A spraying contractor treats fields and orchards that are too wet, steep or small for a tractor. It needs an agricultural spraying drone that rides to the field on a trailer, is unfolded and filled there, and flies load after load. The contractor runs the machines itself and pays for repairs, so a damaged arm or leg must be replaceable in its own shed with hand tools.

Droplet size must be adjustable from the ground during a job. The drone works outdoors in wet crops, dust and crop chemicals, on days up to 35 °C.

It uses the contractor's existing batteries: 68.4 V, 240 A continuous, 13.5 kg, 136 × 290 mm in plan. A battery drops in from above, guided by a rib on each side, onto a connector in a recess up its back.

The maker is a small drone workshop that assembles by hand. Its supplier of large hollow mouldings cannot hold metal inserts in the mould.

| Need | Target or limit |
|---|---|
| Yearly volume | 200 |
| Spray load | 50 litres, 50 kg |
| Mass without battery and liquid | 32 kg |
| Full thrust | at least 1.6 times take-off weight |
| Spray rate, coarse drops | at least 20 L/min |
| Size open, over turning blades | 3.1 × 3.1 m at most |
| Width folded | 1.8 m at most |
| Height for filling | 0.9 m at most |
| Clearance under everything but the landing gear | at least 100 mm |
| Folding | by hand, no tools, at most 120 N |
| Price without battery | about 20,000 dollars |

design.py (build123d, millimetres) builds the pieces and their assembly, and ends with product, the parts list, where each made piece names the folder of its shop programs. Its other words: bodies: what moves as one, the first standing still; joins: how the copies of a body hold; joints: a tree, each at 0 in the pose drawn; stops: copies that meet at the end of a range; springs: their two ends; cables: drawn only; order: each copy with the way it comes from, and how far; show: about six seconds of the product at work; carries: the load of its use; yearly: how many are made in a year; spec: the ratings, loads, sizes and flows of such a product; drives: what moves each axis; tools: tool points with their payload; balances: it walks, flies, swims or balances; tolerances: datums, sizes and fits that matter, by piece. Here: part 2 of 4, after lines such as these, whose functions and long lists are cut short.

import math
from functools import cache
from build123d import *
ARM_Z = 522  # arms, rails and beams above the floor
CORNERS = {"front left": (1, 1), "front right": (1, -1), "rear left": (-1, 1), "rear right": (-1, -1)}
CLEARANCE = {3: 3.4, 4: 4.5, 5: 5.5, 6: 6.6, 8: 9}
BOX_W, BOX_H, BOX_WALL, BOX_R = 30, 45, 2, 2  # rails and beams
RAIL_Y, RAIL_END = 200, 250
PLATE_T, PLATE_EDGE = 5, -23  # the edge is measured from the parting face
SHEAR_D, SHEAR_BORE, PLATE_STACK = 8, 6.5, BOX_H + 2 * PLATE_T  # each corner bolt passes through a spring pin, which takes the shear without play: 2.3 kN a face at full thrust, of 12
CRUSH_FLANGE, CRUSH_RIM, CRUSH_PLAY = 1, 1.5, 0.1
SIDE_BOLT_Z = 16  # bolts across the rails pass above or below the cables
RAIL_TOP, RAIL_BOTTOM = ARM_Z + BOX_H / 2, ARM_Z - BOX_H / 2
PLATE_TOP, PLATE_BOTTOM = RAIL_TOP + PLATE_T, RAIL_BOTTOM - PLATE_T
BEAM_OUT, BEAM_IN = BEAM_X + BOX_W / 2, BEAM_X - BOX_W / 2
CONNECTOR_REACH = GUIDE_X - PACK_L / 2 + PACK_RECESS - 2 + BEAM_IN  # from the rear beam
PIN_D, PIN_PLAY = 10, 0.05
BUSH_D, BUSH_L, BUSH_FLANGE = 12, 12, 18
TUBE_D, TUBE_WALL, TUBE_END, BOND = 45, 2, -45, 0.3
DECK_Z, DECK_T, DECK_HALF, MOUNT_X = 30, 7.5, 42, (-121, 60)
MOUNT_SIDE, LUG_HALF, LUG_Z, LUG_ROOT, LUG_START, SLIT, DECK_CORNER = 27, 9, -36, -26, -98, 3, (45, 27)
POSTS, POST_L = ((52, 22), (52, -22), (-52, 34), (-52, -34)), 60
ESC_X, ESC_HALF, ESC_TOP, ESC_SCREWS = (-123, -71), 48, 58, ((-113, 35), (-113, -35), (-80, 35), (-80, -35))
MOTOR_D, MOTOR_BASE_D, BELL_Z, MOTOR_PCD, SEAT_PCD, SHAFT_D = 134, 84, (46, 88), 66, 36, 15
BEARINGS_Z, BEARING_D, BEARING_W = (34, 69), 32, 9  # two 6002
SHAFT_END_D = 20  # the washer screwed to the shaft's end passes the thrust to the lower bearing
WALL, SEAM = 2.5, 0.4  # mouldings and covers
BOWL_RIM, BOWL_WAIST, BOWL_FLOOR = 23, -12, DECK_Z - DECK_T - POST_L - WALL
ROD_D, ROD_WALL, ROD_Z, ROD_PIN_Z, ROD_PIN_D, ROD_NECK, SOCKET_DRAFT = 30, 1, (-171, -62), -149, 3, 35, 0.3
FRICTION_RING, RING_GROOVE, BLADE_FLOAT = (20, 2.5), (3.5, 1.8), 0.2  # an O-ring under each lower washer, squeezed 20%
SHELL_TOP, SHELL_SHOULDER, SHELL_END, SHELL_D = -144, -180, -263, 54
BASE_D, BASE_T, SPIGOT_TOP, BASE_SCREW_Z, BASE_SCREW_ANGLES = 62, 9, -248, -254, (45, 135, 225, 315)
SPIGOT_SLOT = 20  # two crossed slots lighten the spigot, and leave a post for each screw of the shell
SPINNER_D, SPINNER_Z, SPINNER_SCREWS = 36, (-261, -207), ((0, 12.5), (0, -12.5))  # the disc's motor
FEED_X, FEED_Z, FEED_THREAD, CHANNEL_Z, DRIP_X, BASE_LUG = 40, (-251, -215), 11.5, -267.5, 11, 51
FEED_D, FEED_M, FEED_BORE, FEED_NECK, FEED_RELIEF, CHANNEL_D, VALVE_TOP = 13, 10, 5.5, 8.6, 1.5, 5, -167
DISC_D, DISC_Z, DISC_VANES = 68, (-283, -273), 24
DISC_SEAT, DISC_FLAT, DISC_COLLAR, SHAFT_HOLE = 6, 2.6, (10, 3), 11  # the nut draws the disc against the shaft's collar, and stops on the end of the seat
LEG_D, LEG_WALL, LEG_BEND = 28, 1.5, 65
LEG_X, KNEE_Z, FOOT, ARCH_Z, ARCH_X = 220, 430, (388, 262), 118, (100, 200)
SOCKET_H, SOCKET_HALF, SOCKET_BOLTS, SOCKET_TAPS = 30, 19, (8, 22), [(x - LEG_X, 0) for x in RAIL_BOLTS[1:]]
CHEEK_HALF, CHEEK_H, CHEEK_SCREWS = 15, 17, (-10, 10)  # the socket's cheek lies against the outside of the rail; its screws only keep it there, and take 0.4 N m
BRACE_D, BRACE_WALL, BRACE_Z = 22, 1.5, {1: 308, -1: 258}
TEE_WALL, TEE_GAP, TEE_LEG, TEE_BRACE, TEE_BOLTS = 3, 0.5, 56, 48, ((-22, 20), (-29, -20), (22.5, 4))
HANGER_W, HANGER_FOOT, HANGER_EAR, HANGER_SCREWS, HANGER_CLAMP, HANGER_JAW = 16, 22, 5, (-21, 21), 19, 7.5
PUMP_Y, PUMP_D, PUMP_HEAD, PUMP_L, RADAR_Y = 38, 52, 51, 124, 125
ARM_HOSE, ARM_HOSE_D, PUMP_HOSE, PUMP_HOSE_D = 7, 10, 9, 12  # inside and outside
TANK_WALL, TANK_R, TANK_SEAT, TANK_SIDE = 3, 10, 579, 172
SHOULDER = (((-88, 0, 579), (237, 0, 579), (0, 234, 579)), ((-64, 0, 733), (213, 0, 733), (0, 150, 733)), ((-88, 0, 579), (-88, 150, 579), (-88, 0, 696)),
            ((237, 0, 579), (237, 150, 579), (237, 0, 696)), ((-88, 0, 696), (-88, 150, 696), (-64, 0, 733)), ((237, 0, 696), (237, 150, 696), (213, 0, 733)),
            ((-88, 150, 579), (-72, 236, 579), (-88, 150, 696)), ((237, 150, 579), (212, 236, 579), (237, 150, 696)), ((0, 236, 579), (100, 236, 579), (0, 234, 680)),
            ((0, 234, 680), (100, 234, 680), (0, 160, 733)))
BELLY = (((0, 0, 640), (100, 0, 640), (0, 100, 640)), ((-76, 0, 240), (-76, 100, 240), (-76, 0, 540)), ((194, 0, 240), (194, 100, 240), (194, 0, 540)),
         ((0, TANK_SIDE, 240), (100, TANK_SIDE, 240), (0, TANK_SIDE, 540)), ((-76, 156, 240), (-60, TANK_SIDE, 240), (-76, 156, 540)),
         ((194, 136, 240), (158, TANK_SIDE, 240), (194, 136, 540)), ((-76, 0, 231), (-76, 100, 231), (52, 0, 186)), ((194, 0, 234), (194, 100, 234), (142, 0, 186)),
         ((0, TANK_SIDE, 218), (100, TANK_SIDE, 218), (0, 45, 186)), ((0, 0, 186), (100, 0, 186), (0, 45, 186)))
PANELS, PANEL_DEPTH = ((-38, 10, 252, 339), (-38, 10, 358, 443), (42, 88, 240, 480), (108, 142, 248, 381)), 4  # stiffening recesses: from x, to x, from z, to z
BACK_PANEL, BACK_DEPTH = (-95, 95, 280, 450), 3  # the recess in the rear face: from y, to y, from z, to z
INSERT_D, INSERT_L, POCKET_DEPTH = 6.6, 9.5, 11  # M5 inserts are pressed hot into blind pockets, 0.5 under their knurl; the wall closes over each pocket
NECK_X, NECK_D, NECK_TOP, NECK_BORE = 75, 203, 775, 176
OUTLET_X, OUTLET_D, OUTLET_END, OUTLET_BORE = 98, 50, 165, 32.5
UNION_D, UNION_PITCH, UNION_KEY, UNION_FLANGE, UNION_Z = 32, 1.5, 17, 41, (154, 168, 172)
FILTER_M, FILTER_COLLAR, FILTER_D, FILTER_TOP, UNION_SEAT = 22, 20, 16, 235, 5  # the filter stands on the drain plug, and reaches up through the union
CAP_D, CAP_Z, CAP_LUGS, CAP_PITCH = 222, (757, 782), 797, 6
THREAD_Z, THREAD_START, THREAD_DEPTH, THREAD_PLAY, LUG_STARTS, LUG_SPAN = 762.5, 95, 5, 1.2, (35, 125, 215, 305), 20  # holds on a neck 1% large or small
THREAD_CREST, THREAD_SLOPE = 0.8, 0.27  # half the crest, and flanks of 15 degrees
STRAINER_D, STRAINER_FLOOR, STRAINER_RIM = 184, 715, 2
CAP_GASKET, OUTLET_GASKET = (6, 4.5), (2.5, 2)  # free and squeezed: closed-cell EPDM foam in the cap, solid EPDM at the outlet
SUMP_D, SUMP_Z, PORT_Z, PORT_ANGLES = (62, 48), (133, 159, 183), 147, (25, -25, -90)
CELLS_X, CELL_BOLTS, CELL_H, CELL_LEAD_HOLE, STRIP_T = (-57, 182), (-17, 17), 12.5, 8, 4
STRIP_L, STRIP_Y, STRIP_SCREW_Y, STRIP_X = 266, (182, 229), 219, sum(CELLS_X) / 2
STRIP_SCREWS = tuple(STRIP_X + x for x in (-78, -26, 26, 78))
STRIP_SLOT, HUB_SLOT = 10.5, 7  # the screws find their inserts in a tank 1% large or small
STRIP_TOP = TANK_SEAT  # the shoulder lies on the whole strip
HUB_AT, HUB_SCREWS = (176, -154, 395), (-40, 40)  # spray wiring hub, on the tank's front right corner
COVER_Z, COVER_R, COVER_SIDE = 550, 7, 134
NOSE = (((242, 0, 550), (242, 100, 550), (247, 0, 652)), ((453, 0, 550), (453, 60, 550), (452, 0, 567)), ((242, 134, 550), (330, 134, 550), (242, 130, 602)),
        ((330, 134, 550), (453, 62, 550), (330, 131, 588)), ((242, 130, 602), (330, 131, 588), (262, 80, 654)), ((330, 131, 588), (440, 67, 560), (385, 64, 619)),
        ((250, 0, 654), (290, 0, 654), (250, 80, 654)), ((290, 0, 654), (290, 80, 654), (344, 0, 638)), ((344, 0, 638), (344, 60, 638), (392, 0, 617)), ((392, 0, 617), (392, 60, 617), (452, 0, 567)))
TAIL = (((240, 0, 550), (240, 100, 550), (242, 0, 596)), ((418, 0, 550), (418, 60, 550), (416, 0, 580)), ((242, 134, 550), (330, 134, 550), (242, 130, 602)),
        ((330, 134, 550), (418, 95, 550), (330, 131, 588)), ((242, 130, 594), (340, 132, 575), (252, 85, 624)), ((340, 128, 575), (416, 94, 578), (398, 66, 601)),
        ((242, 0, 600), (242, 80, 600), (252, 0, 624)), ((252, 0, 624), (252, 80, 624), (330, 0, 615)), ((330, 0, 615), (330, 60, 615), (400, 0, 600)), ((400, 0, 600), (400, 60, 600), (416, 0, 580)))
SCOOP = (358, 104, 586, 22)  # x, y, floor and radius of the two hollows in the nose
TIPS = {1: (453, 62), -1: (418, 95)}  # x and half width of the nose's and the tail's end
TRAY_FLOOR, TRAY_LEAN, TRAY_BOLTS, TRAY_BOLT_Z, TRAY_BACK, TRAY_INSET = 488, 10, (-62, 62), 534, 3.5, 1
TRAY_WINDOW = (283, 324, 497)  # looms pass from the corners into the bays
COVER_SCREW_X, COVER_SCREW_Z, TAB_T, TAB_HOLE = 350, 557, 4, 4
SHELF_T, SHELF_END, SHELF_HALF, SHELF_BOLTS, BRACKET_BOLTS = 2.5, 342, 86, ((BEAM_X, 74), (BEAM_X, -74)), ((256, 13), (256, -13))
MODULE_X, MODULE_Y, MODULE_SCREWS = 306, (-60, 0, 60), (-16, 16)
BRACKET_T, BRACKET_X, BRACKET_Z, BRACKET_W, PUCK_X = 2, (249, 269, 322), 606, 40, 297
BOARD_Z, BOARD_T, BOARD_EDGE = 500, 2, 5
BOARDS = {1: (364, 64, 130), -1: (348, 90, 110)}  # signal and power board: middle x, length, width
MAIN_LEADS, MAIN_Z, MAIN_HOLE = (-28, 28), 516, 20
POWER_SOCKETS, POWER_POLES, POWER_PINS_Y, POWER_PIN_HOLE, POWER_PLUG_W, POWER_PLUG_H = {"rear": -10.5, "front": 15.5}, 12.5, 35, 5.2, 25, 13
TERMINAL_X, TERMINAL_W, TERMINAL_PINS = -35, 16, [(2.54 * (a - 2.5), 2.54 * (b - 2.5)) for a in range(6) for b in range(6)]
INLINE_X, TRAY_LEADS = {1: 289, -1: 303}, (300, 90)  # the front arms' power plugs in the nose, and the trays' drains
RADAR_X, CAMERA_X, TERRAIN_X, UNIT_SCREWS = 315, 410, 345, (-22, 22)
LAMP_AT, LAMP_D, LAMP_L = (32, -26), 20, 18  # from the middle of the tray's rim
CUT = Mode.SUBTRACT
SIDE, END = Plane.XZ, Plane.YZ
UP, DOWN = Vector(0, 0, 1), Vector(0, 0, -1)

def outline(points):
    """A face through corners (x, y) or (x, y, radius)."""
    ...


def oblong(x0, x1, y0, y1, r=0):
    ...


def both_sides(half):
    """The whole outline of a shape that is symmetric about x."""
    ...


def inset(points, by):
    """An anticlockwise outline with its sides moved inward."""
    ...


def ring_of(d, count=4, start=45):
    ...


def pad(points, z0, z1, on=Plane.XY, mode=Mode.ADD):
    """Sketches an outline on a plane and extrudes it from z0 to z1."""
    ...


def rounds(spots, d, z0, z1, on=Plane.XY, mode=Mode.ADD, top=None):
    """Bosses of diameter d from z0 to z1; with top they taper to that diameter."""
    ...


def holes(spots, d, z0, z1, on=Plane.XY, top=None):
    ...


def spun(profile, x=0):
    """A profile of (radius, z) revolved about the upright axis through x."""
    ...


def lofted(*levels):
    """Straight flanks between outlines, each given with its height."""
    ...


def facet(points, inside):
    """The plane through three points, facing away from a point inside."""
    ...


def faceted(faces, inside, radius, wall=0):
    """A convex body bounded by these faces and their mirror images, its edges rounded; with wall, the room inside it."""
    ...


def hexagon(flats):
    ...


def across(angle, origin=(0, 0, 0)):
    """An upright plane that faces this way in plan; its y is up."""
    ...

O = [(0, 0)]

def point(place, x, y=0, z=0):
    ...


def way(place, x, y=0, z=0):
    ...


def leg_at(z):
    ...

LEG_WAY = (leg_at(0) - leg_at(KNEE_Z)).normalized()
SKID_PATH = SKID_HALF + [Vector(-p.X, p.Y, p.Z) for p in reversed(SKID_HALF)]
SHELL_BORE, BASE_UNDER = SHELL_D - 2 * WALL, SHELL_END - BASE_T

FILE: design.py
def make_atomizer_shell(drilled=True):
    neck, r, seat = ROD_NECK / 2, SHELL_D / 2, (ROD_D + BOND) / 2
    with BuildPart() as shell:
        add(spun(((seat + SOCKET_DRAFT, SHELL_TOP), (neck - 0.3, SHELL_TOP), (neck, SHELL_TOP - 9), (r - 1, SHELL_SHOULDER), (r, SHELL_END), (r - WALL + 0.2, SHELL_END),
                  (r - WALL - 1, SHELL_SHOULDER - 0.5), (neck + 0.8, -162), (neck - 0.3, -162), (neck - 0.5, ROD_Z[0] - WALL), (12, ROD_Z[0] - WALL), (12, ROD_Z[0]), (seat, ROD_Z[0]))))
        holes(ring_of(SHELL_D + 4), 6.8, -207, SHELL_TOP, top=8.8)  # four flutes
        if drilled:
            for angle in BASE_SCREW_ANGLES[:2]:
                holes([(0, BASE_SCREW_Z)], CLEARANCE[3], -r, r, across(angle))
            holes([(0, ROD_PIN_Z)], ROD_PIN_D, -20, 20, SIDE)
    return shell.part


def make_atomizer_base():
    """Carries the disc's motor, and cools it with the liquid that it leads from the feed pipe to the well of the disc."""
    with BuildPart() as base:
        rounds(O, BASE_D, BASE_UNDER, SHELL_END)
        pad(oblong(0, BASE_LUG, -8, 8, 3), BASE_UNDER, SHELL_END)
        fillet([e for e in base.edges().filter_by(Axis.Z) if 25 < e.center().X < 32 and abs(e.center().Y) > 7], 3.5)
        pad(oblong(32, BASE_LUG, -8, 8, 3), SHELL_END, FEED_Z[0])
        rounds(O, SHELL_BORE - 0.2, SHELL_END, SPIGOT_TOP)
        holes(O, SPINNER_D + 0.2, SPINNER_Z[0], SPIGOT_TOP)
        for plane in (SIDE, END):
            pad(oblong(-SPIGOT_SLOT / 2, SPIGOT_SLOT / 2, SPINNER_Z[0], SPIGOT_TOP), -SHELL_BORE / 2, SHELL_BORE / 2, plane, CUT)
        holes(O, SHAFT_HOLE, BASE_UNDER, SPIGOT_TOP)
        holes(SPINNER_SCREWS, CLEARANCE[3], BASE_UNDER, SPIGOT_TOP)
        holes(SPINNER_SCREWS, 6.5, BASE_UNDER, BASE_UNDER + 4)
        holes([(FEED_X, 0)], FEED_M, FEED_Z[0] - FEED_THREAD - 1.5, FEED_Z[0])
        holes([(FEED_X, 0)], FEED_M - 1, CHANNEL_Z - 2, FEED_Z[0])
        holes([(0, CHANNEL_Z)], CHANNEL_D, DRIP_X - 3, BASE_LUG, END)
        holes([(0, CHANNEL_Z)], 6, BASE_LUG - 10.5, BASE_LUG, END)
        holes([(DRIP_X, 0)], CHANNEL_D, BASE_UNDER, CHANNEL_Z)
        for angle in BASE_SCREW_ANGLES:
            holes([(0, BASE_SCREW_Z)], 3, 15, 30, across(angle))
    return base.part


FEED_L = FEED_Z[1] - FEED_Z[0]


def make_feed_pipe():
    """M10 x 1 at both ends."""
    end = ((FEED_D / 2, 0), (FEED_NECK / 2, 0), (FEED_NECK / 2, FEED_RELIEF), (FEED_M / 2, FEED_RELIEF), (FEED_M / 2, FEED_THREAD - 0.7), (FEED_NECK / 2, FEED_THREAD), (FEED_BORE / 2, FEED_THREAD))
    with BuildPart() as pipe:
        add(spun([(r, -z) for r, z in reversed(end)] + [(r, FEED_L + z) for r, z in end]))
    return pipe.part


def make_spray_disc():
    low, high, r = *DISC_Z, DISC_D / 2
    with BuildPart() as disc:
        add(spun(((0, low), (17, low), (r, low + 5), (r, low + 7), (16.5, low + 2), (5.7, low + 2), (5.5, high), (0, high))))
        for k in range(DISC_VANES):
            vane = across(360 * k / DISC_VANES).offset(20)
            add(Solid.make_loft([vane.offset(d) * outline(((-0.7, z), (0.7, z), (0.5, high - 1), (-0.5, high - 1))).outer_wire() for d, z in ((0, low + 2), (13.5, low + 6))], ruled=True))
        add(Solid.make_cone(DISC_SEAT / 2 + 0.02, DISC_SEAT / 2 + 0.12, high - low, Plane((0, 0, low))).split(Plane((DISC_FLAT + 0.02, 0, low), z_dir=(1, 0, -0.012)), Keep.BOTTOM), mode=CUT)  # on the shaft's flat
    return disc.part


# Landing gear

def make_skid():
    with BuildPart() as skid:
        with BuildLine() as path:
            FilletPolyline(SKID_PATH, radius=LEG_BEND)
        with BuildSketch(Plane(SKID_PATH[0], z_dir=DOWN)):
            Circle(LEG_D / 2)
            Circle(LEG_D / 2 - LEG_WALL, mode=CUT)
        sweep(path=path.wire())
        holes([(s * LEG_X, PLATE_BOTTOM - z) for z in SOCKET_BOLTS for s in (1, -1)], CLEARANCE[5], -RAIL_Y - 20, -RAIL_Y + 20, SIDE)
    return skid.part


def make_leg_socket():
    with BuildPart() as socket:
        pad(((27, 6, 4), (CHEEK_HALF + 2, SOCKET_HALF, 2), (-CHEEK_HALF - 2, SOCKET_HALF, 2), (-27, 6, 4), (-27, -6, 4), (-9, -SOCKET_HALF, 6), (9, -SOCKET_HALF, 6), (27, -6, 4)), -SOCKET_H, 0)
        pad(oblong(-CHEEK_HALF, CHEEK_HALF, BOX_W / 2, SOCKET_HALF), 0, CHEEK_H)
        holes([(x, ARM_Z - SIDE_BOLT_Z - PLATE_BOTTOM) for x in CHEEK_SCREWS], CLEARANCE[4], -BOX_W / 2, -SOCKET_HALF, SIDE)
        holes(O, LEG_D + 0.2, -SOCKET_H, 0)
        holes(O, LEG_D + 0.2, 1 - SOCKET_H, -SOCKET_H, top=LEG_D + 2.2)
        holes(SOCKET_TAPS, 6, -SOCKET_H, 0)
        holes([(0, -z) for z in SOCKET_BOLTS], CLEARANCE[5], -20, 20, SIDE)
    return socket.part


def brace_half(end):
    return round(leg_at(BRACE_Z[end]).Y - LEG_D / 2 - 3)


def brace(end):
    with BuildPart() as tube:
        rounds(O, BRACE_D, -brace_half(end), brace_half(end), SIDE)
        holes(O, BRACE_D - 2 * BRACE_WALL, -brace_half(end), brace_half(end), SIDE)
    return tube.part


def make_front_brace():
    return brace(1)


def make_rear_brace():
    return brace(-1)


TEE_LEG_PLANE = Plane((0, 0, 0), (0, 0, 1), (LEG_WAY.Y, math.sqrt(1 - LEG_WAY.Y**2), 0))


def tee_half(side):
    """x along the brace toward the leg, y down the leg; two halves clamp both tubes."""
    with BuildPart() as tee:
        rounds(O, LEG_D + 2 * TEE_WALL, -TEE_LEG / 2, TEE_LEG / 2, TEE_LEG_PLANE)
        rounds(O, BRACE_D + 2 * TEE_WALL, -TEE_BRACE, 0, END)
        pad(((-6, 27), (-28, 27, 7), (-44, 12), (-44, -12), (-34, -27, 7), (-12, -25)), 0, side * (TEE_GAP + TEE_WALL))
        pad(((0, 18), (0, -16), (28, -4, 7), (30, 12, 7)), 0, side * (TEE_GAP + TEE_WALL))
        holes(O, LEG_D, -TEE_LEG, TEE_LEG, TEE_LEG_PLANE)
        holes(O, BRACE_D, -TEE_BRACE, 0, END)
        pad(oblong(-60, 60, -60, 60), side * TEE_GAP, -side * 30, mode=CUT)
        holes(TEE_BOLTS, CLEARANCE[4], -10, 10)
    return tee.part


def make_tee_half_a():
    return tee_half(1)


def make_tee_half_b():
    return tee_half(-1)


def make_hanger():
    """A slit collar on a brace; drawn flat, its foot toward -y."""
    ear = HANGER_EAR - HANGER_FOOT
    half = ((27, -HANGER_FOOT, 1), (27, ear, 1), (13, ear, 3.2), (16, 0, 16), (13, 10, 10), (HANGER_JAW, 13.5, 3.2), (HANGER_JAW, 23, 2))
    with BuildPart() as hanger:
        pad((*half, *((-x, y, r) for x, y, r in reversed(half))), -HANGER_W / 2, HANGER_W / 2)
        holes(O, BRACE_D, -HANGER_W, HANGER_W)
        pad(oblong(-SLIT / 2, SLIT / 2, 0, 30), -HANGER_W, HANGER_W, mode=CUT)
        holes([(x, 0) for x in HANGER_SCREWS], CLEARANCE[5], -ear - 1, HANGER_FOOT, SIDE)
        holes([(HANGER_CLAMP, 0)], CLEARANCE[4], 0, 10, END)
        holes([(HANGER_CLAMP, 0)], 4, 0, -10, END)
    return hanger.part


# Tank

HUB_PLANE = across(-45, HUB_AT)
STRIP_INSERTS = [(x, s * STRIP_SCREW_Y) for x in STRIP_SCREWS for s in (1, -1)]
TANK_INSERTS = [Plane((*p, TANK_SEAT), (1, 0, 0), DOWN) for p in STRIP_INSERTS] + [HUB_PLANE.shift_origin(HUB_PLANE.from_local_coords((0, z, 0))) for z in HUB_SCREWS]


def thread_rib(root, way, z, start=0, span=350):
    """So many degrees of the neck's trapezoidal thread, standing out from a radius, outward (1) or inward (-1)."""
    z += CAP_PITCH * start / 360
    section = outline([(root + way * r, z + s * (THREAD_CREST + THREAD_SLOPE * (THREAD_DEPTH - r))) for r, s in ((-0.5, -1), (THREAD_DEPTH, -1), (THREAD_DEPTH, 1), (-0.5, 1))])
    return Solid.sweep(SIDE * section, Wire([Edge.make_helix(CAP_PITCH, CAP_PITCH * span / 360, root, (0, 0, z))]), is_frenet=True).rotate(Axis.Z, THREAD_START + start)


@cache
def tank_body(wall=0):
    neck, spout, top = NECK_D / 2 - wall, OUTLET_D / 2 - wall, SHOULDER[1][0][2] - wall
    with BuildPart() as body:
        add(faceted(SHOULDER, (75, 0, 640), TANK_R, wall))
        add(faceted(BELLY, (75, 0, 440), TANK_R, wall))
        fillet(body.faces().filter_by(Axis.Z).filter_by_position(Axis.Z, TANK_SEAT - 1, TANK_SEAT + 5)[0].inner_wires()[0].edges(), 5 + wall)
        add(spun(((0, top - 20), (neck + 14, top - 20), (neck + 14, top), (neck, top, 8 + wall), (neck, NECK_TOP - wall, 5 - wall), (0, NECK_TOP - wall)), NECK_X))
        add(spun(((0, OUTLET_END + wall), (spout, OUTLET_END + wall, 4 - wall), (spout, 200), (0, 200)), OUTLET_X))
        for x0, x1, z0, z1 in PANELS:
            rim = oblong(x0, x1, z0, z1, 9)
            recess = lofted((TANK_SIDE - PANEL_DEPTH - wall, inset(rim, PANEL_DEPTH - 0.4 * wall)), (TANK_SIDE + 1 - wall, inset(rim, -1 - 0.4 * wall))).rotate(Axis.X, 90)
            recess = recess.fillet(3 + wall, recess.faces().sort_by(Axis.Y)[-1].edges())
            add([recess, recess.mirror(SIDE)], mode=CUT)
        rim, back = oblong(*BACK_PANEL, 20), -BELLY[1][0][0] - wall
        add(lofted((back - BACK_DEPTH, inset(rim, 4 * BACK_DEPTH - 0.1 * wall)), (back + 1, inset(rim, -4 - 0.1 * wall))).moved(Location(across(180))), mode=CUT)
        if not wall:
            add(thread_rib(neck, 1, THREAD_Z).moved(Location((NECK_X, 0, 0))))
    return body.part


@cache
def tank_room():
    """The wall swells over each insert's pocket."""
    r, deep = INSERT_D / 2 + TANK_WALL, POCKET_DEPTH + TANK_WALL
    with BuildPart() as room:
        add(tank_body(TANK_WALL))
        add([spun(((0, 0), (r, 0), (r, -deep, TANK_WALL + 1), (0, -deep))).moved(Location(plane)) for plane in TANK_INSERTS], mode=CUT)
    return room.part


def make_tank():
    with BuildPart() as tank:
        add(tank_body())
        add(tank_room(), mode=CUT)
        holes([(NECK_X, 0)], NECK_BORE, NECK_TOP - 10, NECK_TOP)
        holes([(OUTLET_X, 0)], OUTLET_BORE, OUTLET_END, OUTLET_END + 10)
        for plane in TANK_INSERTS:
            holes(O, INSERT_D, -POCKET_DEPTH, 1, plane)
    return tank.part


STRIP_SEATS = [(x - STRIP_X, 0) for x in CELLS_X]


def make_tank_strip():
    """Its top is at z = 0 and its two load cells on y = 0. The slots point to the middle of the tank's seat, and so centre it."""
    with BuildPart() as strip:
        pad(oblong(-STRIP_L / 2, STRIP_L / 2, STRIP_Y[0] - RAIL_Y, STRIP_Y[1] - RAIL_Y, 8), -STRIP_T, 0)
        holes(STRIP_SEATS, CLEARANCE[4], -STRIP_T, 0)
        holes(STRIP_SEATS, 9, 0, -2.25, top=CLEARANCE[4])
        with BuildSketch():
            for x in STRIP_SCREWS:
                with Locations((x - STRIP_X, STRIP_SCREW_Y - RAIL_Y)):
                    SlotOverall(STRIP_SLOT, CLEARANCE[5], rotation=math.degrees(math.atan2(STRIP_SCREW_Y, x - STRIP_X)))
        extrude(amount=-STRIP_T, mode=CUT)
    return strip.part


CAP_SEAT = NECK_TOP + CAP_GASKET[1]
CAP_BORE, CAP_THREAD_Z = NECK_D / 2 + THREAD_DEPTH + THREAD_PLAY, THREAD_Z - 2 * THREAD_CREST - THREAD_SLOPE * (THREAD_DEPTH - THREAD_PLAY) - 0.05


def lug_window(start):
    """The room above a lug of the cap, outside the neck, through which the mould reaches it."""
    inner, z = CAP_BORE - THREAD_DEPTH, CAP_THREAD_Z + CAP_PITCH * (start + LUG_SPAN / 2) / 360
    section = SIDE * outline(((inner, z), (CAP_BORE + 0.25, z), (CAP_BORE + 0.55, CAP_Z[1] + 1), (inner - 0.3, CAP_Z[1] + 1)))
    return Solid.revolve(section, LUG_SPAN, Axis.Z).rotate(Axis.Z, THREAD_START + start)


def make_tank_cap():
    """Four lugs run under the thread of the neck."""
    low, high, r = *CAP_Z, CAP_D / 2
    with BuildPart() as cap:
        add(spun(((CAP_BORE + 1.5, low), (r, low), (r - 0.8, high, 3), (92, high), (70, high + 7, 30), (0, high + 8), (0, high + 5), (69, high + 4, 30), (88, CAP_SEAT),
                  (CAP_BORE - 0.2, CAP_SEAT), (CAP_BORE + 0.2, low + 1))))
        for start in LUG_STARTS:
            add(lug_window(start), mode=CUT)
            add(thread_rib(CAP_BORE, -1, CAP_THREAD_Z, start, LUG_SPAN))
        grip = ((72, high + 5), (92, high - 1), (106, high - 1), (103, CAP_LUGS, 6), (76, CAP_LUGS, 4))
        for angle in range(-14, 346, 90):
            wedge = Solid.extrude(END * outline(((-2.2, high - 2), (2.2, high - 2), (1.7, CAP_LUGS), (-1.7, CAP_LUGS))), (r, 0, 0))
            add((Solid.extrude(SIDE.offset(-3) * outline(grip), (0, -6, 0)) & wedge).rotate(Axis.Z, angle + 90))
        holes(O, 11.9, high, high + 10)  # breather
    return cap.part


def make_strainer():
    r, floor = NECK_BORE / 2 - 0.25, STRAINER_FLOOR
    with BuildPart() as basket:
        add(spun(((0, floor), (r - 12, floor), (r - 0.1, NECK_TOP - 5), (r, NECK_TOP), (STRAINER_D / 2, NECK_TOP), (STRAINER_D / 2, NECK_TOP + STRAINER_RIM), (r - 1.4, NECK_TOP + STRAINER_RIM), (r - 1.6, NECK_TOP - 5), (r - 13.2, floor + 1.5), (0, floor + 1.5))))
        for y in range(-60, 61, 6):
            reach = math.sqrt(68**2 - y * y)
            for s in (1, -1):
                pad(oblong(s * 3, s * reach, y - 0.75, y + 0.75), floor, floor + 1.5, mode=CUT)
    return basket.part


def gasket(outside, inside, thickness):
    with BuildPart() as ring:
        rounds(O, outside, 0, thickness)
        holes(O, inside, 0, thickness)
    return ring.part


def make_cap_gasket():
    """Is squeezed into the cap, and seals on the neck itself, outside the strainer's rim."""
    return gasket(2 * CAP_BORE + 0.8, STRAINER_D + 1, CAP_GASKET[0])


def make_outlet_gasket():
    return gasket(OUTLET_D - 2, OUTLET_BORE, OUTLET_GASKET[0])


SUMP_FLOOR, SUMP_SEAT, SUMP_BORE, SUMP_WELL, SUMP_SKIRT = SUMP_Z[0] + 8, OUTLET_END - OUTLET_GASKET[1], 30.4, 26, OUTLET_D + 2

SUMP_THREAD_END, SUMP_RUN_OUT, UNION_BORE = UNION_Z[0] - 1.5, UNION_Z[0] - 4.5, FILTER_COLLAR + 0.2


def make_outlet_union():
    """Reaches down through the tank's spout and draws the sump against the gasket; a straight hexagon key turns it from below, through the drain."""
    end, seat, top = UNION_Z
    r = UNION_D / 2
    with BuildPart() as union:
        add(spun(((0, end), (r - 1, end), (r, end + 1), (r, seat), (UNION_FLANGE / 2, seat), (UNION_FLANGE / 2, top), (0, top))))
        holes(O, UNION_BORE, end, end + UNION_SEAT)
        pad(hexagon(UNION_KEY), end, top, mode=CUT)
    return union.part


def make_outlet_sump():
    """Two ports feed the pumps, the third takes the empty-tank sensor, and the filter closes the drain in its floor."""
    low, step, high = SUMP_Z
    big, small = SUMP_D[0] / 2, SUMP_D[1] / 2
    with BuildPart() as sump:
        add(spun(((0, low), (small - 3, low), (small, low + 3), (small, step), (big - 1, step), (big, step + 1), (big, high), (SUMP_SKIRT / 2, high), (SUMP_SKIRT / 2, SUMP_SEAT),
                  (UNION_D / 2, SUMP_SEAT), (UNION_D / 2, SUMP_THREAD_END), (SUMP_BORE / 2, SUMP_THREAD_END), (SUMP_BORE / 2, SUMP_RUN_OUT),
                  (SUMP_WELL / 2, SUMP_RUN_OUT), (SUMP_WELL / 2, SUMP_FLOOR), (0, SUMP_FLOOR))))
        holes(O, FILTER_M, low, SUMP_FLOOR)
        for angle in PORT_ANGLES:
            holes([(0, PORT_Z)], 10, 10, big, across(angle))
    return sump.part


# Nose and tail

def cover_faces(end):
    return NOSE if end > 0 else TAIL


@cache
def cover_body(end, wall=0, rim=COVER_Z):
    with BuildPart() as body:
        add(faceted((*cover_faces(end), ((0, 0, 520), (9, 0, 520), (0, 9, 520))), (320, 0, 570), COVER_R, wall))
        pad(oblong(200, 500, -200, 200), 510, rim, mode=CUT)
        if end > 0:
            x, y, floor, r = SCOOP
            thin = 0.9 * wall  # the sheet is drawn thinner in the hollows
            for s in (1, -1):
                add(spun(((0, floor - thin), (r + thin, floor - thin, 14 + thin), (r + thin + 5, 660), (0, 660))).rotate(Axis.Z, 60 * s).moved(Location((x, s * y, 0))), mode=CUT)
            if not wall:
                fillet([e for e in body.edges() if e.geom_type in (GeomType.BSPLINE, GeomType.ELLIPSE, GeomType.HYPERBOLA) and e.center().Z > rim + 1], WALL)
    return body.part


def cover_screws(end):
    """A plane on the outside of the cover at each of its three screws; x is level."""
    side, tip = (facet(cover_faces(end)[k], (320, 0, 570)) for k in (3, 1))
    a, b = side.intersect(Axis((COVER_SCREW_X, 0, COVER_SCREW_Z), (0, 1, 0))), tip.intersect(Axis((0, 0, COVER_SCREW_Z), (1, 0, 0)))
    return [Plane(spot, UP.cross(normal), normal) for spot, normal in ((a, side.z_dir), ((a.X, -a.Y, a.Z), Vector(side.z_dir.X, -side.z_dir.Y, side.z_dir.Z)), (b, tip.z_dir))]


def cover(end):
    with BuildPart() as shell:
        add(cover_body(end, rim=COVER_Z + SEAM))
        add(cover_body(end, WALL, COVER_Z - 1), mode=CUT)
        for plane in cover_screws(end):
            holes(O, CLEARANCE[3], -WALL - 1, 1, plane)
    return shell.part


def make_nose_cover():
    return cover(1)


def make_tail_cover():
    return cover(-1)


def board_screws(end):
    _, length, width = BOARDS[end]
    return [(a * (length / 2 - BOARD_EDGE), b * (width / 2 - BOARD_EDGE)) for a in (1, -1) for b in (1, -1)]


TRAY_INSIDE = TRAY_FLOOR + WALL
TRAY_UNITS = {1: (RADAR_X, CAMERA_X), -1: (TERRAIN_X,)}
TRAY_SLOPE = Vector(COVER_Z - TRAY_FLOOR, 0, -TRAY_LEAN).normalized()
LAMP_PLANE = Plane((TIPS[1][0] - TRAY_INSET, 0, COVER_Z), (0, 1, 0), TRAY_SLOPE)
LAMPS = [(s * LAMP_AT[0], LAMP_AT[1]) for s in (1, -1)]
BACK_HOLES = {1: [(y, TRAY_BOLT_Z, CLEARANCE[5]) for y in TRAY_BOLTS]}
BACK_HOLES[-1] = BACK_HOLES[1] + [(y, MAIN_Z, MAIN_HOLE) for y in MAIN_LEADS]


def tray_body(end, wall=0):
    rim = inset(both_sides(((*TIPS[end], COVER_R), (330, COVER_SIDE, 20), (BEAM_OUT - 30, COVER_SIDE, 3))), TRAY_INSET)
    return lofted((TRAY_FLOOR + wall, inset(rim, TRAY_LEAN + 0.84 * wall)), (COVER_Z, inset(rim, wall)))


def tray_window():
    """Notches in both sides, which the cover closes above."""
    start, stop, sill = TRAY_WINDOW
    return Solid.extrude(SIDE.offset(-150) * outline(((start, COVER_Z + 1), (start + 1.5, sill, 6), (stop - 1.5, sill, 6), (stop, COVER_Z + 1))), (0, -300, 0))


def tray(end, drilled=True):
    with BuildPart() as part:
        add(tray_body(end))
        pad(oblong(200, BEAM_OUT, -200, 200), 440, 640, mode=CUT)
        add(tray_body(end, WALL).split(Plane((BEAM_OUT + TRAY_BACK, 0, TRAY_BOLT_Z), z_dir=(1, 0, 0.012)), Keep.TOP), mode=CUT)
        add(tray_window(), mode=CUT)
        pad(((-SHELF_HALF - 2, RAIL_TOP), (SHELF_HALF + 2, RAIL_TOP), (SHELF_HALF + 3, COVER_Z), (-SHELF_HALF - 3, COVER_Z)), BEAM_OUT, BEAM_OUT + 2 * TRAY_BACK, END, CUT)  # for the shelf
        room = tray_body(end, WALL / 2) + cover_body(end, WALL, COVER_Z)
        for plane in cover_screws(end):  # tabs inside the cover
            level = Plane(plane.offset(-WALL).origin, plane.x_dir, UP)
            tab = Solid.make_loft([level.offset(z) * outline(oblong(-9 - spread, 9 + spread, -8, TAB_T + spread)).outer_wire() for z, spread in ((-53, 0.9), (7, 0))], ruled=True)
            add(tab & room)
        bosses = [(BOARDS[end][0] + x, y) for x, y in board_screws(end)]
        rounds(bosses, 7, TRAY_INSIDE, BOARD_Z, top=6.5)
        holes(bosses, 2.2, TRAY_INSIDE, BOARD_Z, top=2.5)
        for y, z, d in BACK_HOLES[end]:
            holes([(y, z)], d, BEAM_OUT, BEAM_OUT + 2 * TRAY_BACK, END)
        holes([(x, y) for x in TRAY_UNITS[end] for y in UNIT_SCREWS], CLEARANCE[4], TRAY_FLOOR, TRAY_INSIDE)
        holes([(x, 0) for x in TRAY_UNITS[end]] + [(TRAY_LEADS[0], s * TRAY_LEADS[1]) for s in (1, -1)], 12, TRAY_FLOOR, TRAY_INSIDE)  # leads and drains
        if drilled:
            for plane in cover_screws(end):
                holes(O, TAB_HOLE, -WALL - TAB_T - 3, 0, plane)
            if end > 0:
                holes(LAMPS, LAMP_D, -8, 1, LAMP_PLANE)
    return part.part


def make_nose_tray():
    return tray(1)


def make_tail_tray():
    return tray(-1)


def make_shelf():
    with BuildPart() as shelf:
        pad(oblong(BEAM_IN, SHELF_END, -SHELF_HALF, SHELF_HALF, 6), 0, SHELF_T)
        holes(SHELF_BOLTS + BRACKET_BOLTS, CLEARANCE[5], 0, SHELF_T)
        holes([(MODULE_X + x, y) for x in MODULE_SCREWS for y in MODULE_Y], CLEARANCE[4], 0, SHELF_T)
        for y in MODULE_Y:
            pad(oblong(MODULE_X - 9, MODULE_X + 9, y - 18, y + 18, 4), 0, SHELF_T, mode=CUT)
    return shelf.part


SHELF_TOP = RAIL_TOP + SHELF_T


def make_antenna_bracket():
    back, web, front = BRACKET_X
    t, top = BRACKET_T, BRACKET_Z
    with BuildPart() as bracket:
        pad(((back, SHELF_TOP), (web + t, SHELF_TOP, 2 * t), (web + t, top - t, t), (front, top - t), (front, top), (web, top, 2 * t), (web, SHELF_TOP + t, t), (back, SHELF_TOP + t)), -BRACKET_W / 2, BRACKET_W / 2, SIDE)
        holes(BRACKET_BOLTS, CLEARANCE[5], SHELF_TOP, SHELF_TOP + t)
        holes([(PUCK_X + x, 0) for x in MODULE_SCREWS], CLEARANCE[4], top - t, top)
    return bracket.part


def board(end):
    _, length, width = BOARDS[end]
    with BuildPart() as bare:
        pad(oblong(-length / 2, length / 2, -width / 2, width / 2, 3), 0, BOARD_T)
        holes(board_screws(end), 3.2, 0, BOARD_T)
        if end < 0:
            holes([(x + a * POWER_POLES / 2, b * POWER_PINS_Y) for x in POWER_SOCKETS.values() for a in (1, -1) for b in (1, -1)], POWER_PIN_HOLE, 0, BOARD_T)  # pins of the motors' sockets
            holes([(TERMINAL_X + a, y + b) for y in MAIN_LEADS for a, b in TERMINAL_PINS], 1.5, 0, BOARD_T)
    return bare.part


def make_signal_board():
    return board(1)


def make_power_board():
    return board(-1)


# Standard parts

CAP_HEADS = {3: (5.5, 3, 2.5), 4: (7, 4, 3), 5: (8.5, 5, 4), 6: (10, 6, 5)}  # diameter, height, key
BUTTON_HEADS = {3: (5.7, 1.65, 2), 4: (7.6, 2.2, 2.5), 5: (9.5, 2.75, 3), 6: (10.5, 3.3, 4), 8: (14, 4.4, 5)}
PAN_HEADS = {2.9: (5.5, 2.4), 3.9: (7.4, 3.1)}
LOCK_NUTS = {4: (7, 3.2, 5), 5: (8, 4.7, 6.2), 6: (10, 5.2, 7), 8: (13, 6.8, 9.2)}  # flats, hexagon, height


def shank(d, length):
    return ((0, -length), (0.39 * d, -length), (d / 2, 0.11 * d - length), (d / 2, 0))


@cache
def cap_screw(d, length):
    head, high, key = CAP_HEADS[d]
    with BuildPart() as screw:
        add(spun((*shank(d, length), (head / 2, 0), (head / 2, 0.9 * high), (0.45 * head, high), (0, high))))
        pad(hexagon(key), 0.45 * high, high, mode=CUT)
    return screw.part


@cache
def button_screw(d, length):
    head, high, key = BUTTON_HEADS[d]
    with BuildPart() as screw:
        add(spun((*shank(d, length), (head / 2, 0), (head / 2, 0.15 * high), (0.42 * head, 0.6 * high), (0.26 * head, high), (0, high))))
        pad(hexagon(key * 0.85), 0.3 * high, high, mode=CUT)
    return screw.part


def countersunk_screw(d, length):
    with BuildPart() as screw:
        add(spun((*shank(d, length)[:3], (d / 2, -0.62 * d), (1.12 * d, 0), (0, 0))))
        pad(hexagon(0.6 * d), -0.45 * d, 0, mode=CUT)
    return screw.part


@cache
def tapping_screw(d, length):
    head, high = PAN_HEADS[d]
    with BuildPart() as screw:
        add(spun(((0, -length), (0.1 * d, -length), (d / 2, 0.8 * d - length), (d / 2, 0), (head / 2, 0), (head / 2, 0.55 * high), (0.33 * head, high), (0, high))))
        for w, h in ((0.45 * d, 0.4), (0.4, 0.45 * d)):
            pad(oblong(-w, w, -h, h), high / 2, high, mode=CUT)
    return screw.part


@cache
def lock_nut(d):
    flats, low, high = LOCK_NUTS[d]
    with BuildPart() as nut:
        pad(hexagon(flats), 0, low)
        rounds(O, 0.94 * flats, low, high, top=0.8 * flats)
        holes(O, d, 0, high)
    return nut.part


def make_dome_nut():
    with BuildPart() as nut:
        pad(hexagon(8), 0, 4)
        add(spun(((0, 4), (3.8, 4), (3.8, 10, 3.7), (0, 10))))
        holes(O, 5, 0, 6)
    return nut.part


STOP_WASHER_T = 1.6


def make_stop_washer():
    with BuildPart() as washer:
        rounds(O, 12, 0, STOP_WASHER_T)
        holes(O, 6.4, 0, STOP_WASHER_T)
    return washer.part


def make_friction_ring():
    with BuildPart() as ring:
        Torus((FRICTION_RING[0] + FRICTION_RING[1]) / 2, FRICTION_RING[1] / 2)
    return ring.part


def dowel(d, length):
    with BuildPart() as pin:
        add(spun(((0, 0), (0.4 * d, 0), (d / 2, 0.1 * d), (d / 2, length - 0.1 * d), (0.4 * d, length), (0, length))))
    return pin.part


def make_channel_plug():
    with BuildPart() as screw:
        add(spun((*shank(6, 6), (0, 0))))
        pad(hexagon(3), -2.3, 0, mode=CUT)
    return screw.part


def heat_set_insert(d, length):
    with BuildPart() as insert:
        rounds(O, d + 1, -length, 0)
        holes(O, d, -length, 0)
    return insert.part


def make_bush():
    with BuildPart() as bush:
        add(spun(((PIN_D / 2, 1 - BUSH_L), (BUSH_D / 2 - 0.3, 1 - BUSH_L), (BUSH_D / 2, 1.8 - BUSH_L), (BUSH_D / 2, 0), (BUSH_FLANGE / 2, 0), (BUSH_FLANGE / 2, 1), (PIN_D / 2, 1))))
    return bush.part


def make_lead_bush():
    """Snaps behind the rail's wall, and reaches up through the plate to the load cell."""
    with BuildPart() as bush:
        rounds(O, CELL_LEAD_HOLE, -BOX_WALL - 2.2, PLATE_T)
        snap_bead(CELL_LEAD_HOLE, -BOX_WALL - 0.2, -1)
        holes(O, 6, -BOX_WALL - 2.2, PLATE_T)
    return bush.part


def rubber_liner(hole, bore, length):
    """Keeps power leads off the edges of a hole, in which it is squeezed."""
    with BuildPart() as liner:
        rounds(O, hole + 0.4, -length, 0)
        holes(O, bore, -length, 0)
    return liner.part


def make_rod_pin():
    with BuildPart() as pin:
        add(dowel(ROD_PIN_D, 36))
        holes(O, 1.8, 0, 36)
        pad(oblong(0, 2, -0.15, 0.15), 0, 36, mode=CUT)
    return pin.part


def snap_bead(d, z, way):
    """A barb round a shank of diameter d, which catches behind a wall at z."""
    rounds(O, d + 0.8, z, z + 2 * way, top=d)


def make_post():
    with BuildPart() as post:
        pad(hexagon(7), 0, POST_L)
        holes(O, 4, 0, 10)
        holes(O, 4, POST_L - 10, POST_L)
    return post.part


def make_tank_insert():
    # drawn plain, without the knurl that melts into the pocket
    with BuildPart() as insert:
        rounds(O, INSERT_D, -INSERT_L, 0)
        holes(O, 5, -INSERT_L, 0)
    return insert.part


def make_shear_pin():
    with BuildPart() as pin:
        add(spun(((SHEAR_BORE / 2, -PLATE_STACK + 0.5), (SHEAR_D / 2 - 0.4, -PLATE_STACK + 0.5), (SHEAR_D / 2, 2 - PLATE_STACK), (SHEAR_D / 2, -0.5), (SHEAR_BORE / 2, -0.5))))
        pad(oblong(0, SHEAR_D, -0.15, 0.15), -PLATE_STACK, 0, mode=CUT)
    return pin.part


def make_outlet_filter():
    # the mesh over its upper windows is left out
    low, r = SUMP_Z[0], FILTER_COLLAR / 2
    collar = UNION_Z[0] + UNION_SEAT - 1
    with BuildPart() as plug:
        add(spun(((0, low - 3), (14, low - 3), (14, low), (FILTER_M / 2, low), (FILTER_M / 2, SUMP_FLOOR), (r, SUMP_FLOOR), (r, collar), (FILTER_D / 2, collar), (FILTER_D / 2, FILTER_TOP, 2), (0, FILTER_TOP))))
        holes(O, FILTER_D - 3, SUMP_FLOOR + 1, FILTER_TOP - 2)
        pad(hexagon(10), low - 3, low + 3, mode=CUT)
        for z0, z1 in ((SUMP_FLOOR + 1, UNION_Z[0] - 2), (UNION_Z[2] + 1, FILTER_TOP - 4)):
            for angle in (0, 90):
                pad(oblong(-4, 4, z0, z1, 1), -r, r, across(angle), CUT)
    return plug.part


def barb(on, hose=ARM_HOSE, length=14):
    """A tail for a hose of this bore, standing on a plane."""
    r = hose / 2
    tail = spun(((0, 0), (r, 0), (r, length - 10), (r + 0.6, length - 10), (r - 0.1, length - 5), (r + 0.6, length - 5), (r - 0.3, length), (0, length)))
    add(tail.moved(Location(on)))


def hose_clamp(d):
    """A one-ear clamp, pinched shut on a hose of this outside diameter."""
    with BuildPart() as clamp:
        rounds(O, d + 0.6, -2.5, 2.5)
        pad(oblong(0, d / 2 + 2.5, -2, 2, 0.8), -2.5, 2.5)
        holes(O, d - 0.4, -2.5, 2.5)
    return clamp.part


def make_hose_barb():
    with BuildPart() as fitting:
        rounds(O, 10, -11, 0)
        pad(hexagon(12), 0, 4)
        barb(Plane.XY.offset(4), PUMP_HOSE)
        holes(O, PUMP_HOSE - 2, -11, 18)
    return fitting.part


# Bought units

STATOR_Z, STATOR_R, STATOR_TEETH, MOTOR_FOOT = (53, 75), (44, 60), 36, 44


def make_motor_stator():
    with BuildPart() as stator:
        rounds(O, MOTOR_BASE_D, DECK_Z, MOTOR_FOOT)
        rounds(O, 40, MOTOR_FOOT, BEARINGS_Z[1] + BEARING_W)
        rounds(O, 2 * STATOR_R[0], *STATOR_Z)
        holes(ring_of(60, 6, 0), 17, *STATOR_Z)
        teeth = [outline(oblong(STATOR_R[0] - 1, STATOR_R[1], -3.2, 3.2)).rotate(Axis.Z, 360 * k / STATOR_TEETH).moved(Location((0, 0, STATOR_Z[0] - 2))) for k in range(STATOR_TEETH)]
        extrude(teeth, amount=STATOR_Z[1] - STATOR_Z[0] + 4, dir=UP)  # wound teeth
        holes(O, BEARING_D - 4, DECK_Z, BELL_Z[1])
        holes(O, BEARING_D, DECK_Z, BEARINGS_Z[0] + BEARING_W)
        holes(O, BEARING_D, BEARINGS_Z[1], BELL_Z[1])
        holes(ring_of(MOTOR_PCD), 6, DECK_Z, DECK_Z + 12)
    return stator.part


def make_motor_bell():
    (low, top), r = BELL_Z, MOTOR_D / 2
    with BuildPart() as bell:
        add(spun(((0, BEARINGS_Z[0] - 2), (SHAFT_D / 2 - 0.01, BEARINGS_Z[0] - 2), (SHAFT_D / 2 - 0.01, top - 10), (10, top - 10), (10, top - 9), (25, top - 9), (28, top - 4), (r - 6, top - 4), (r - 6, low + 5),
                  (r - 3, low + 5), (r - 3, low), (r, low), (r, top - 1), (r - 1, top), (SHAFT_D / 2 - 0.02, top), (SHAFT_D / 2 - 0.02, top + 5), (0, top + 5))))
        rounds(O, SHAFT_END_D, BEARINGS_Z[0] - 2, BEARINGS_Z[0])
        notches = [outline(oblong(r - 9, r + 1, -5, 5)).rotate(Axis.Z, 15 + 22.5 * k).moved(Location((0, 0, top - 5))) for k in range(16)]
        extrude(notches, amount=5, dir=UP, mode=CUT)  # cooling air leaves here
        holes(ring_of(SEAT_PCD), 5, top - 9, top)
    return bell.part


def make_motor_bearing():
    with BuildPart() as bearing:
        add(spun(((7.5, 0), (10.2, 0), (10.2, 0.6), (13.8, 0.6), (13.8, 0), (16, 0), (16, 9), (13.8, 9), (13.8, 8.4), (10.2, 8.4), (10.2, 9), (7.5, 9))))
    return bearing.part


def make_speed_controller():
    with BuildPart() as esc:
        pad(oblong(*ESC_X, -ESC_HALF, ESC_HALF, 6), BOWL_RIM + 1, ESC_TOP)
        pad(oblong(-130, -60, -DECK_HALF - 0.5, DECK_HALF + 0.5), 0, DECK_Z, mode=CUT)
        for y in range(-36, 37, 8):
            pad(oblong(ESC_X[0] + 5, -60, y - 2.2, y + 2.2), ESC_TOP - 12, ESC_TOP, mode=CUT)  # fins
        for z in (36, 44, 52):
            for s in (1, -1):
                pad(oblong(-130, -60, s * (ESC_HALF - 2), s * 60), z - 1.2, z + 1.2, mode=CUT)
        holes(ESC_SCREWS, 4, DECK_Z, DECK_Z + 10)
    return esc.part


def make_spinner_case():
    with BuildPart() as case:
        add(spun(((3.05, SPINNER_Z[0]), (SPINNER_D / 2, SPINNER_Z[0], 0.5), (SPINNER_D / 2, SPINNER_Z[1], 3), (0, SPINNER_Z[1]), (0, SPINNER_Z[1] - 8), (3.05, SPINNER_Z[1] - 8))))
        holes(SPINNER_SCREWS, 3, SPINNER_Z[0], SPINNER_Z[0] + 7)
    return case.part


def make_spinner_shaft():
    with BuildPart() as shaft:
        rounds(O, DISC_SEAT, DISC_Z[0], SPINNER_Z[1] - 8)
        rounds(O, DISC_COLLAR[0], DISC_Z[1], DISC_Z[1] + DISC_COLLAR[1])
        pad(oblong(DISC_FLAT, 5, -5, 5), *DISC_Z, mode=CUT)
        rounds(O, 5, DISC_Z[0] - 5, DISC_Z[0])
    return shaft.part


def make_valve():
    """Stands on z = 0, its knob toward +x."""
    knob = END.shift_origin((0, 0, 17))
    with BuildPart() as valve:
        rounds(O, 17, 0, VALVE_TOP - FEED_Z[1] - 14)
        rounds(O, 20, 0, 10, knob)
        pad([(x * (1 - 0.12 * (k % 2)), y * (1 - 0.12 * (k % 2))) for k, (x, y) in enumerate(ring_of(26, 20, 0))], 10, 19, knob)
        rounds(O, 10, 19, 22, knob)
        barb(Plane.XY.offset(VALVE_TOP - FEED_Z[1] - 14))
        holes(O, FEED_M, 0, FEED_THREAD + 1)
        holes(O, 5, 0, VALVE_TOP - FEED_Z[1])
    return valve.part


PUMP_PORT, PUMP_INLET, PUMP_OUTLET, UNIT_TAPS = -39, -50, 8, [(x, 0) for x in HANGER_SCREWS]


def make_pump_case():
    """Hangs from z = 0, motor down. Three chambers of 20 x 3.2 stroke pump 3 mL a turn; their diaphragm and valves stay undrawn."""
    with BuildPart() as pump:
        pad(oblong(-28, 28, -12, 12, 5), -12, 0)
        rounds(O, 58, -40, -10)
        pad(oblong(-30, 30, -30, 30, 9), -PUMP_HEAD, -40)
        rounds(ring_of(64), 9, -40, -22)
        rounds(O, PUMP_D, -PUMP_L, -PUMP_HEAD)
        pad(oblong(PUMP_PORT - 7, 0, -7, 7, 6), PUMP_INLET + 14, PUMP_OUTLET - 14)
        barb(Plane((PUMP_PORT, 0, PUMP_INLET + 14), z_dir=DOWN), PUMP_HOSE)
        barb(Plane((PUMP_PORT, 0, PUMP_OUTLET - 14)), PUMP_HOSE)
        add(pump_rotor(0.05), mode=CUT)
        holes(ring_of(22, 3, 60), 20, -35, -17)
        holes([(PUMP_PORT, 0)], PUMP_HOSE - 2, PUMP_INLET, -30)
        holes([(PUMP_PORT, 0)], PUMP_HOSE - 2, -22, PUMP_OUTLET)
        holes([(0, -31), (0, -21)], 6, PUMP_PORT, -15, END)
        holes(UNIT_TAPS, 5, -10, 0)
    return pump.part


def pump_rotor(play=0):
    return spun(((0, -118 - play), (4 + play, -118 - play), (4 + play, -110 - play), (14 + play, -110 - play), (14 + play, -66 + play), (4 + play, -66 + play), (4 + play, -49 - play),
                 (20 + play, -49 - play), (20 + play, -38 + play), (0, -38 + play)))


def make_pump_rotor():
    with BuildPart() as rotor:
        add(pump_rotor())
        pad(((-21, -38), (21, -38), (21, -44)), -21, 21, SIDE, CUT)  # wobble plate
    return rotor.part


METER_OUTLETS, METER_Z, METER_HALF = (-8, -34), 27, 48


def make_flow_meter():
    """Stands on z = 0; each channel has one inlet below and two outlets at its side."""
    with BuildPart() as meter:
        pad(oblong(-28, 28, -12, 12, 4), 0, 14)
        pad(oblong(-48, 14, -METER_HALF, METER_HALF, 7), 12, 40)
        pad(oblong(-30, 4, -24, 24, 4), 40, 46)
        for s in (1, -1):
            barb(Plane((PUMP_PORT, s * PUMP_Y, 12), z_dir=DOWN), PUMP_HOSE)
            holes([(PUMP_PORT, s * PUMP_Y)], PUMP_HOSE - 2, -2, METER_Z + 2)
            for x in METER_OUTLETS:
                barb(Plane((x, s * METER_HALF, METER_Z), z_dir=(0, s, 0)))
            holes([(x, METER_Z) for x in METER_OUTLETS], 5, -s * (PUMP_Y - 2), -s * (METER_HALF + 14), SIDE)
            holes([(s * PUMP_Y, METER_Z)], 6, PUMP_PORT - 2, METER_OUTLETS[0] + 2, END)
        holes(UNIT_TAPS, 5, 0, 10)
    return meter.part


def make_rear_radar():
    with BuildPart() as radar:
        add(spun(((0, -42), (36, -42, 5), (36, 42, 5), (0, 42))).rotate(Axis.X, 90).moved(Location((0, 0, -38))))
        pad(oblong(-28, 28, -12, 12, 4), -18, 0)
        holes(UNIT_TAPS, 5, -10, 0)
    return radar.part


TRAY_TAPS = [(0, y) for y in UNIT_SCREWS]


def make_front_radar():
    with BuildPart() as radar:
        pad(oblong(-24, 24, -56, 56, 9), -106, -8)
        fillet(radar.faces().sort_by(Axis.Z)[0].edges(), 8)
        pad(oblong(-16, 16, -34, 34, 5), -8, 0)
        holes(TRAY_TAPS, 4, -8, 0)
    return radar.part


def make_terrain_radar():
    with BuildPart() as radar:
        add(lofted((-11, oblong(-42, 42, -34, 34, 8)), (0, oblong(-48, 48, -40, 40, 10))))
        holes(TRAY_TAPS, 4, -8, 0)
    return radar.part


def make_camera():
    with BuildPart() as camera:
        add(lofted((-16, oblong(-44, 18, -32, 32, 14)), (0, oblong(-48, 26, -38, 38, 14))))
        with Locations((-16, 0, -25)):
            Sphere(27, rotation=(0, 0, 180))
        pad(oblong(-60, 60, -60, 60), 0, 10, mode=CUT)
        rounds(O, 20, 0, 27.5, Plane((-16, 0, -25), z_dir=(1, 0, -0.35)))
        holes(TRAY_TAPS, 4, -8, 0)
    return camera.part


def threaded_barrel(d, length, head, high):
    with BuildPart() as unit:
        rounds(O, d, -length, 0)
        pad(hexagon(head), 0, high)
    return unit.part


def make_breather():
    with BuildPart() as valve:
        add(threaded_barrel(11.8, 8, 17, 5))
        snap_bead(11.9, -3.3, -1)
    return valve.part


def make_lamp():
    with BuildPart() as lamp:
        rounds(O, LAMP_D, -LAMP_L, 0)
        rounds(O, 25, 0, 2.5, top=22)
        snap_bead(LAMP_D, -WALL - 0.1, -1)
    return lamp.part


def make_whip_antenna():
    with BuildPart() as whip:
        add(spun(((0, 0), (6, 0), (6, -14), (4.2, -18), (3.5, -110, 3), (0, -110))))
        rounds(O, 6.5, 0, 8)
        snap_bead(6.5, WALL + 0.1, 1)
        rounds([(0, -12)], 9, -8, 8, END)
    return whip.part


CELL_TOP = STRIP_TOP - STRIP_T - PLATE_TOP


def make_load_cell():
    with BuildPart() as cell:
        pad(oblong(-30, 30, -14, 14, 3), 0, CELL_H)
        rounds(O, 18, CELL_H, CELL_TOP)
        rounds([(0, CELL_H / 2)], 6, -BOX_W / 2, BOX_W / 2, SIDE)  # heads of its side screws
        holes([(x, 0) for x in CELL_BOLTS], CLEARANCE[6], 0, CELL_H)
        holes([(x, 0) for x in CELL_BOLTS], 11, CELL_H - 6.5, CELL_H)
        holes(O, 4, CELL_TOP - 11, CELL_TOP)
    return cell.part


HUB_SOCKETS, HUB_PLUG = (-28, -14, 0, 14, 28), 27


def make_spray_hub():
    with BuildPart() as hub:
        pad(oblong(-9, 9, -47, 47, 8), 0, 3)
        pad(oblong(-15, 15, -35, 35, 3), 0, 14)
        for y in HUB_SOCKETS:
            pad(oblong(-8, 8, y - 5.5, y + 5.5, 3), 14, HUB_PLUG)
        with BuildSketch(), Locations([(0, y) for y in HUB_SCREWS]):
            SlotOverall(HUB_SLOT, CLEARANCE[5], rotation=90)
        extrude(amount=3, mode=CUT)
    return hub.part


def make_battery_connector():
    """Its back lies on x = 0, and its blades point up; the outer pair carries the pack's CAN lines."""
    middle, bolts = CONNECTOR_REACH - 15, [(y, TRAY_BOLT_Z) for y in TRAY_BOLTS]
    with BuildPart() as connector:
        pad(oblong(0, 5, -72, 72), 524, RAIL_TOP)
        pad(oblong(0, CONNECTOR_REACH, -54, 54), 502, 536)
        pad(oblong(middle - 11, middle + 11, -50, 50, 10), 536, 539)
        for y in range(-33, 34, 6):
            pad(oblong(middle - 6, middle + 6, y - 0.75, y + 0.75), 539, 550)
        rounds([(middle, 42), (middle, -42)], 7, 539, 552, top=4.5)
        holes(bolts, CLEARANCE[5], 0, 5, END)
        holes(bolts, 12, 0, CRUSH_FLANGE, END)
    return connector.part


MODULE_TAPS, MODULE_HALF = [(x, 0) for x in MODULE_SCREWS], 30


def finned_module(width, high):
    with BuildPart() as case:
        pad(oblong(-MODULE_HALF, MODULE_HALF, -width / 2, width / 2, 4), 0, high)
        for x in range(-21, 22, 6):
            pad(oblong(x - 1.5, x + 1.5, -width, width), high - 5, high, mode=CUT)
        pad(oblong(MODULE_HALF, MODULE_HALF + 6, -14, 14), 4, 14)  # sealed plugs
        holes(MODULE_TAPS, 4, 0, 8)
    return case.part


def make_gnss_antenna():
    with BuildPart() as puck:
        add(spun(((0, 0), (28, 0), (28, 8, 3), (20, 15, 8), (0, 15))))
        holes(MODULE_TAPS, 4, 0, 8)
    return puck.part


SIGNAL_PLUG_H, POWER_PLUG, TERMINAL_H = 20, (30, 74), 14


def signal_plug(half):
    # socket and plug, which pull apart, as one piece
    with BuildPart() as plug:
        pad(oblong(-6, 6, -half, half, 2), 0, 12)
        pad(oblong(-5, 5, 1 - half, half - 1, 2), 12, SIGNAL_PLUG_H)
        pad(oblong(-2, 2, half - 1, half + 1.5), 6, 17)  # key and latch
    return plug.part


def make_power_plug():
    # a mated pair, lying along y, as one piece
    half, high = POWER_PLUG_W / 2, POWER_PLUG_H
    with BuildPart() as plug:
        pad(((-half, 0), (half, 0), (half, high - 3), (half - 3, high), (-half, high)), 0, POWER_PLUG[0] - POWER_PLUG[1], SIDE)
        for y in (24, 29, 34, 39):
            pad(oblong(-9, 7, y, y + 2), high - 0.8, high, mode=CUT)
    return plug.part


def make_main_terminal():
    half = TERMINAL_W / 2
    with BuildPart() as terminal:
        pad(oblong(-half, half, -half, half), 0, 9)
        pad(oblong(-12, half, -half, half, 2), 9, 11)
        rounds([(0, TERMINAL_H)], 11, -20, -9, END)
        pad(hexagon(13), 11, 16.5)
    return terminal.part


def make_terminal_boot():
    """Is pushed down tight over the terminal and its lug, and bedded on the board in silicone sealant."""
    half = TERMINAL_W / 2 - 0.2
    with BuildPart() as boot:
        pad(oblong(-22, half + 2, -half - 2, half + 2, 3), 0, TERMINAL_H + 7.2)
        pad(oblong(-20, half, -half, half), 0, TERMINAL_H + 5.2, mode=CUT)
        pad(oblong(-5, 5, -10, TERMINAL_H + 5, 4.9), -23, -19, END, CUT)
    return boot.part


# Every copy with its place, in the order of assembly.
# Machine screws without a lock nut take medium threadlocker, and threads that carry liquid (barbs, level sensor, feed pipe, channel plug) take sealant

PLACES, BODIES, ORDER, JOINS, JOINTS, STOPS, DRIVES, SPRINGS = {}, {"frame": []}, [], [], [], [], [], []
HERE = Location()


def xyz(v):
    return [round(c, 4) + 0.0 for c in Vector(v)]


def at(spot, up=UP, x=None):
    return Location(Plane(Vector(spot), x, Vector(up)) if x else Plane(Vector(spot), z_dir=Vector(up)))


def copy(piece, place, body="frame"):
    PLACES.setdefault(piece, []).append(place)
    BODIES.setdefault(body, []).append(name := f"{piece}-{len(PLACES[piece])}")
    return name


def put(piece, places, come=None, travel=60, body="frame", into=ORDER):
    """Adds copies in one step. They come from the way given, or else down their own z."""
    places = places if isinstance(places, list) else [places]
    names = [copy(piece, p, body) for p in places]
    into.append({"put": names, "from": xyz(come or way(places[0], 0, 0, 1)), "travel": travel})
    return names if len(names) > 1 else names[0]


def put_group(name, steps, come, travel, into=ORDER):
    into += [{"group": name, "steps": steps}, {"put": ["@" + name], "from": xyz(come), "travel": travel}]


def screws(piece, on, spots, z, up=1, grip=None, body="frame", into=ORDER):
    """Screws whose heads bear at height z of a plane, on its upper or lower side; with grip, their lock nuts too."""
    on, (d, length) = Plane(on) if isinstance(on, Location) else on, map(float, piece.split()[-1].lstrip("M").split("x"))
    names = put(piece, [at(on.from_local_coords((x, y, z)), on.z_dir * up, on.x_dir) for x, y in spots], None, length + 2, body, into)
    if grip:
        put(f"Lock nut M{d:g}", [at(on.from_local_coords((x, y, z - up * grip)), on.z_dir * -up, on.x_dir) for x, y in spots], None, 12, body, into)
    return names


def join(a, others, how):
    JOINS.extend([a, b, how] for b in (others if isinstance(others, list) else [others]))


def hinge(name, on, place, spot=(0, 0), z=0, **more):
    JOINTS.append({"name": name, "type": "hinge", "on": on, "moves": name, "at": xyz(point(place, *spot, z)), "axis": xyz(way(place, 0, 0, 1)), **more})


def mirrored(corner, spots):
    sx, sy = CORNERS[corner]
    return [(sx * p[0], sy * p[1], *p[2:]) for p in spots]


TURNED = {1: HERE, -1: Location((0, 0, 0), (0, 0, 180))}
BLOCKS, CRADLES = {}, {}
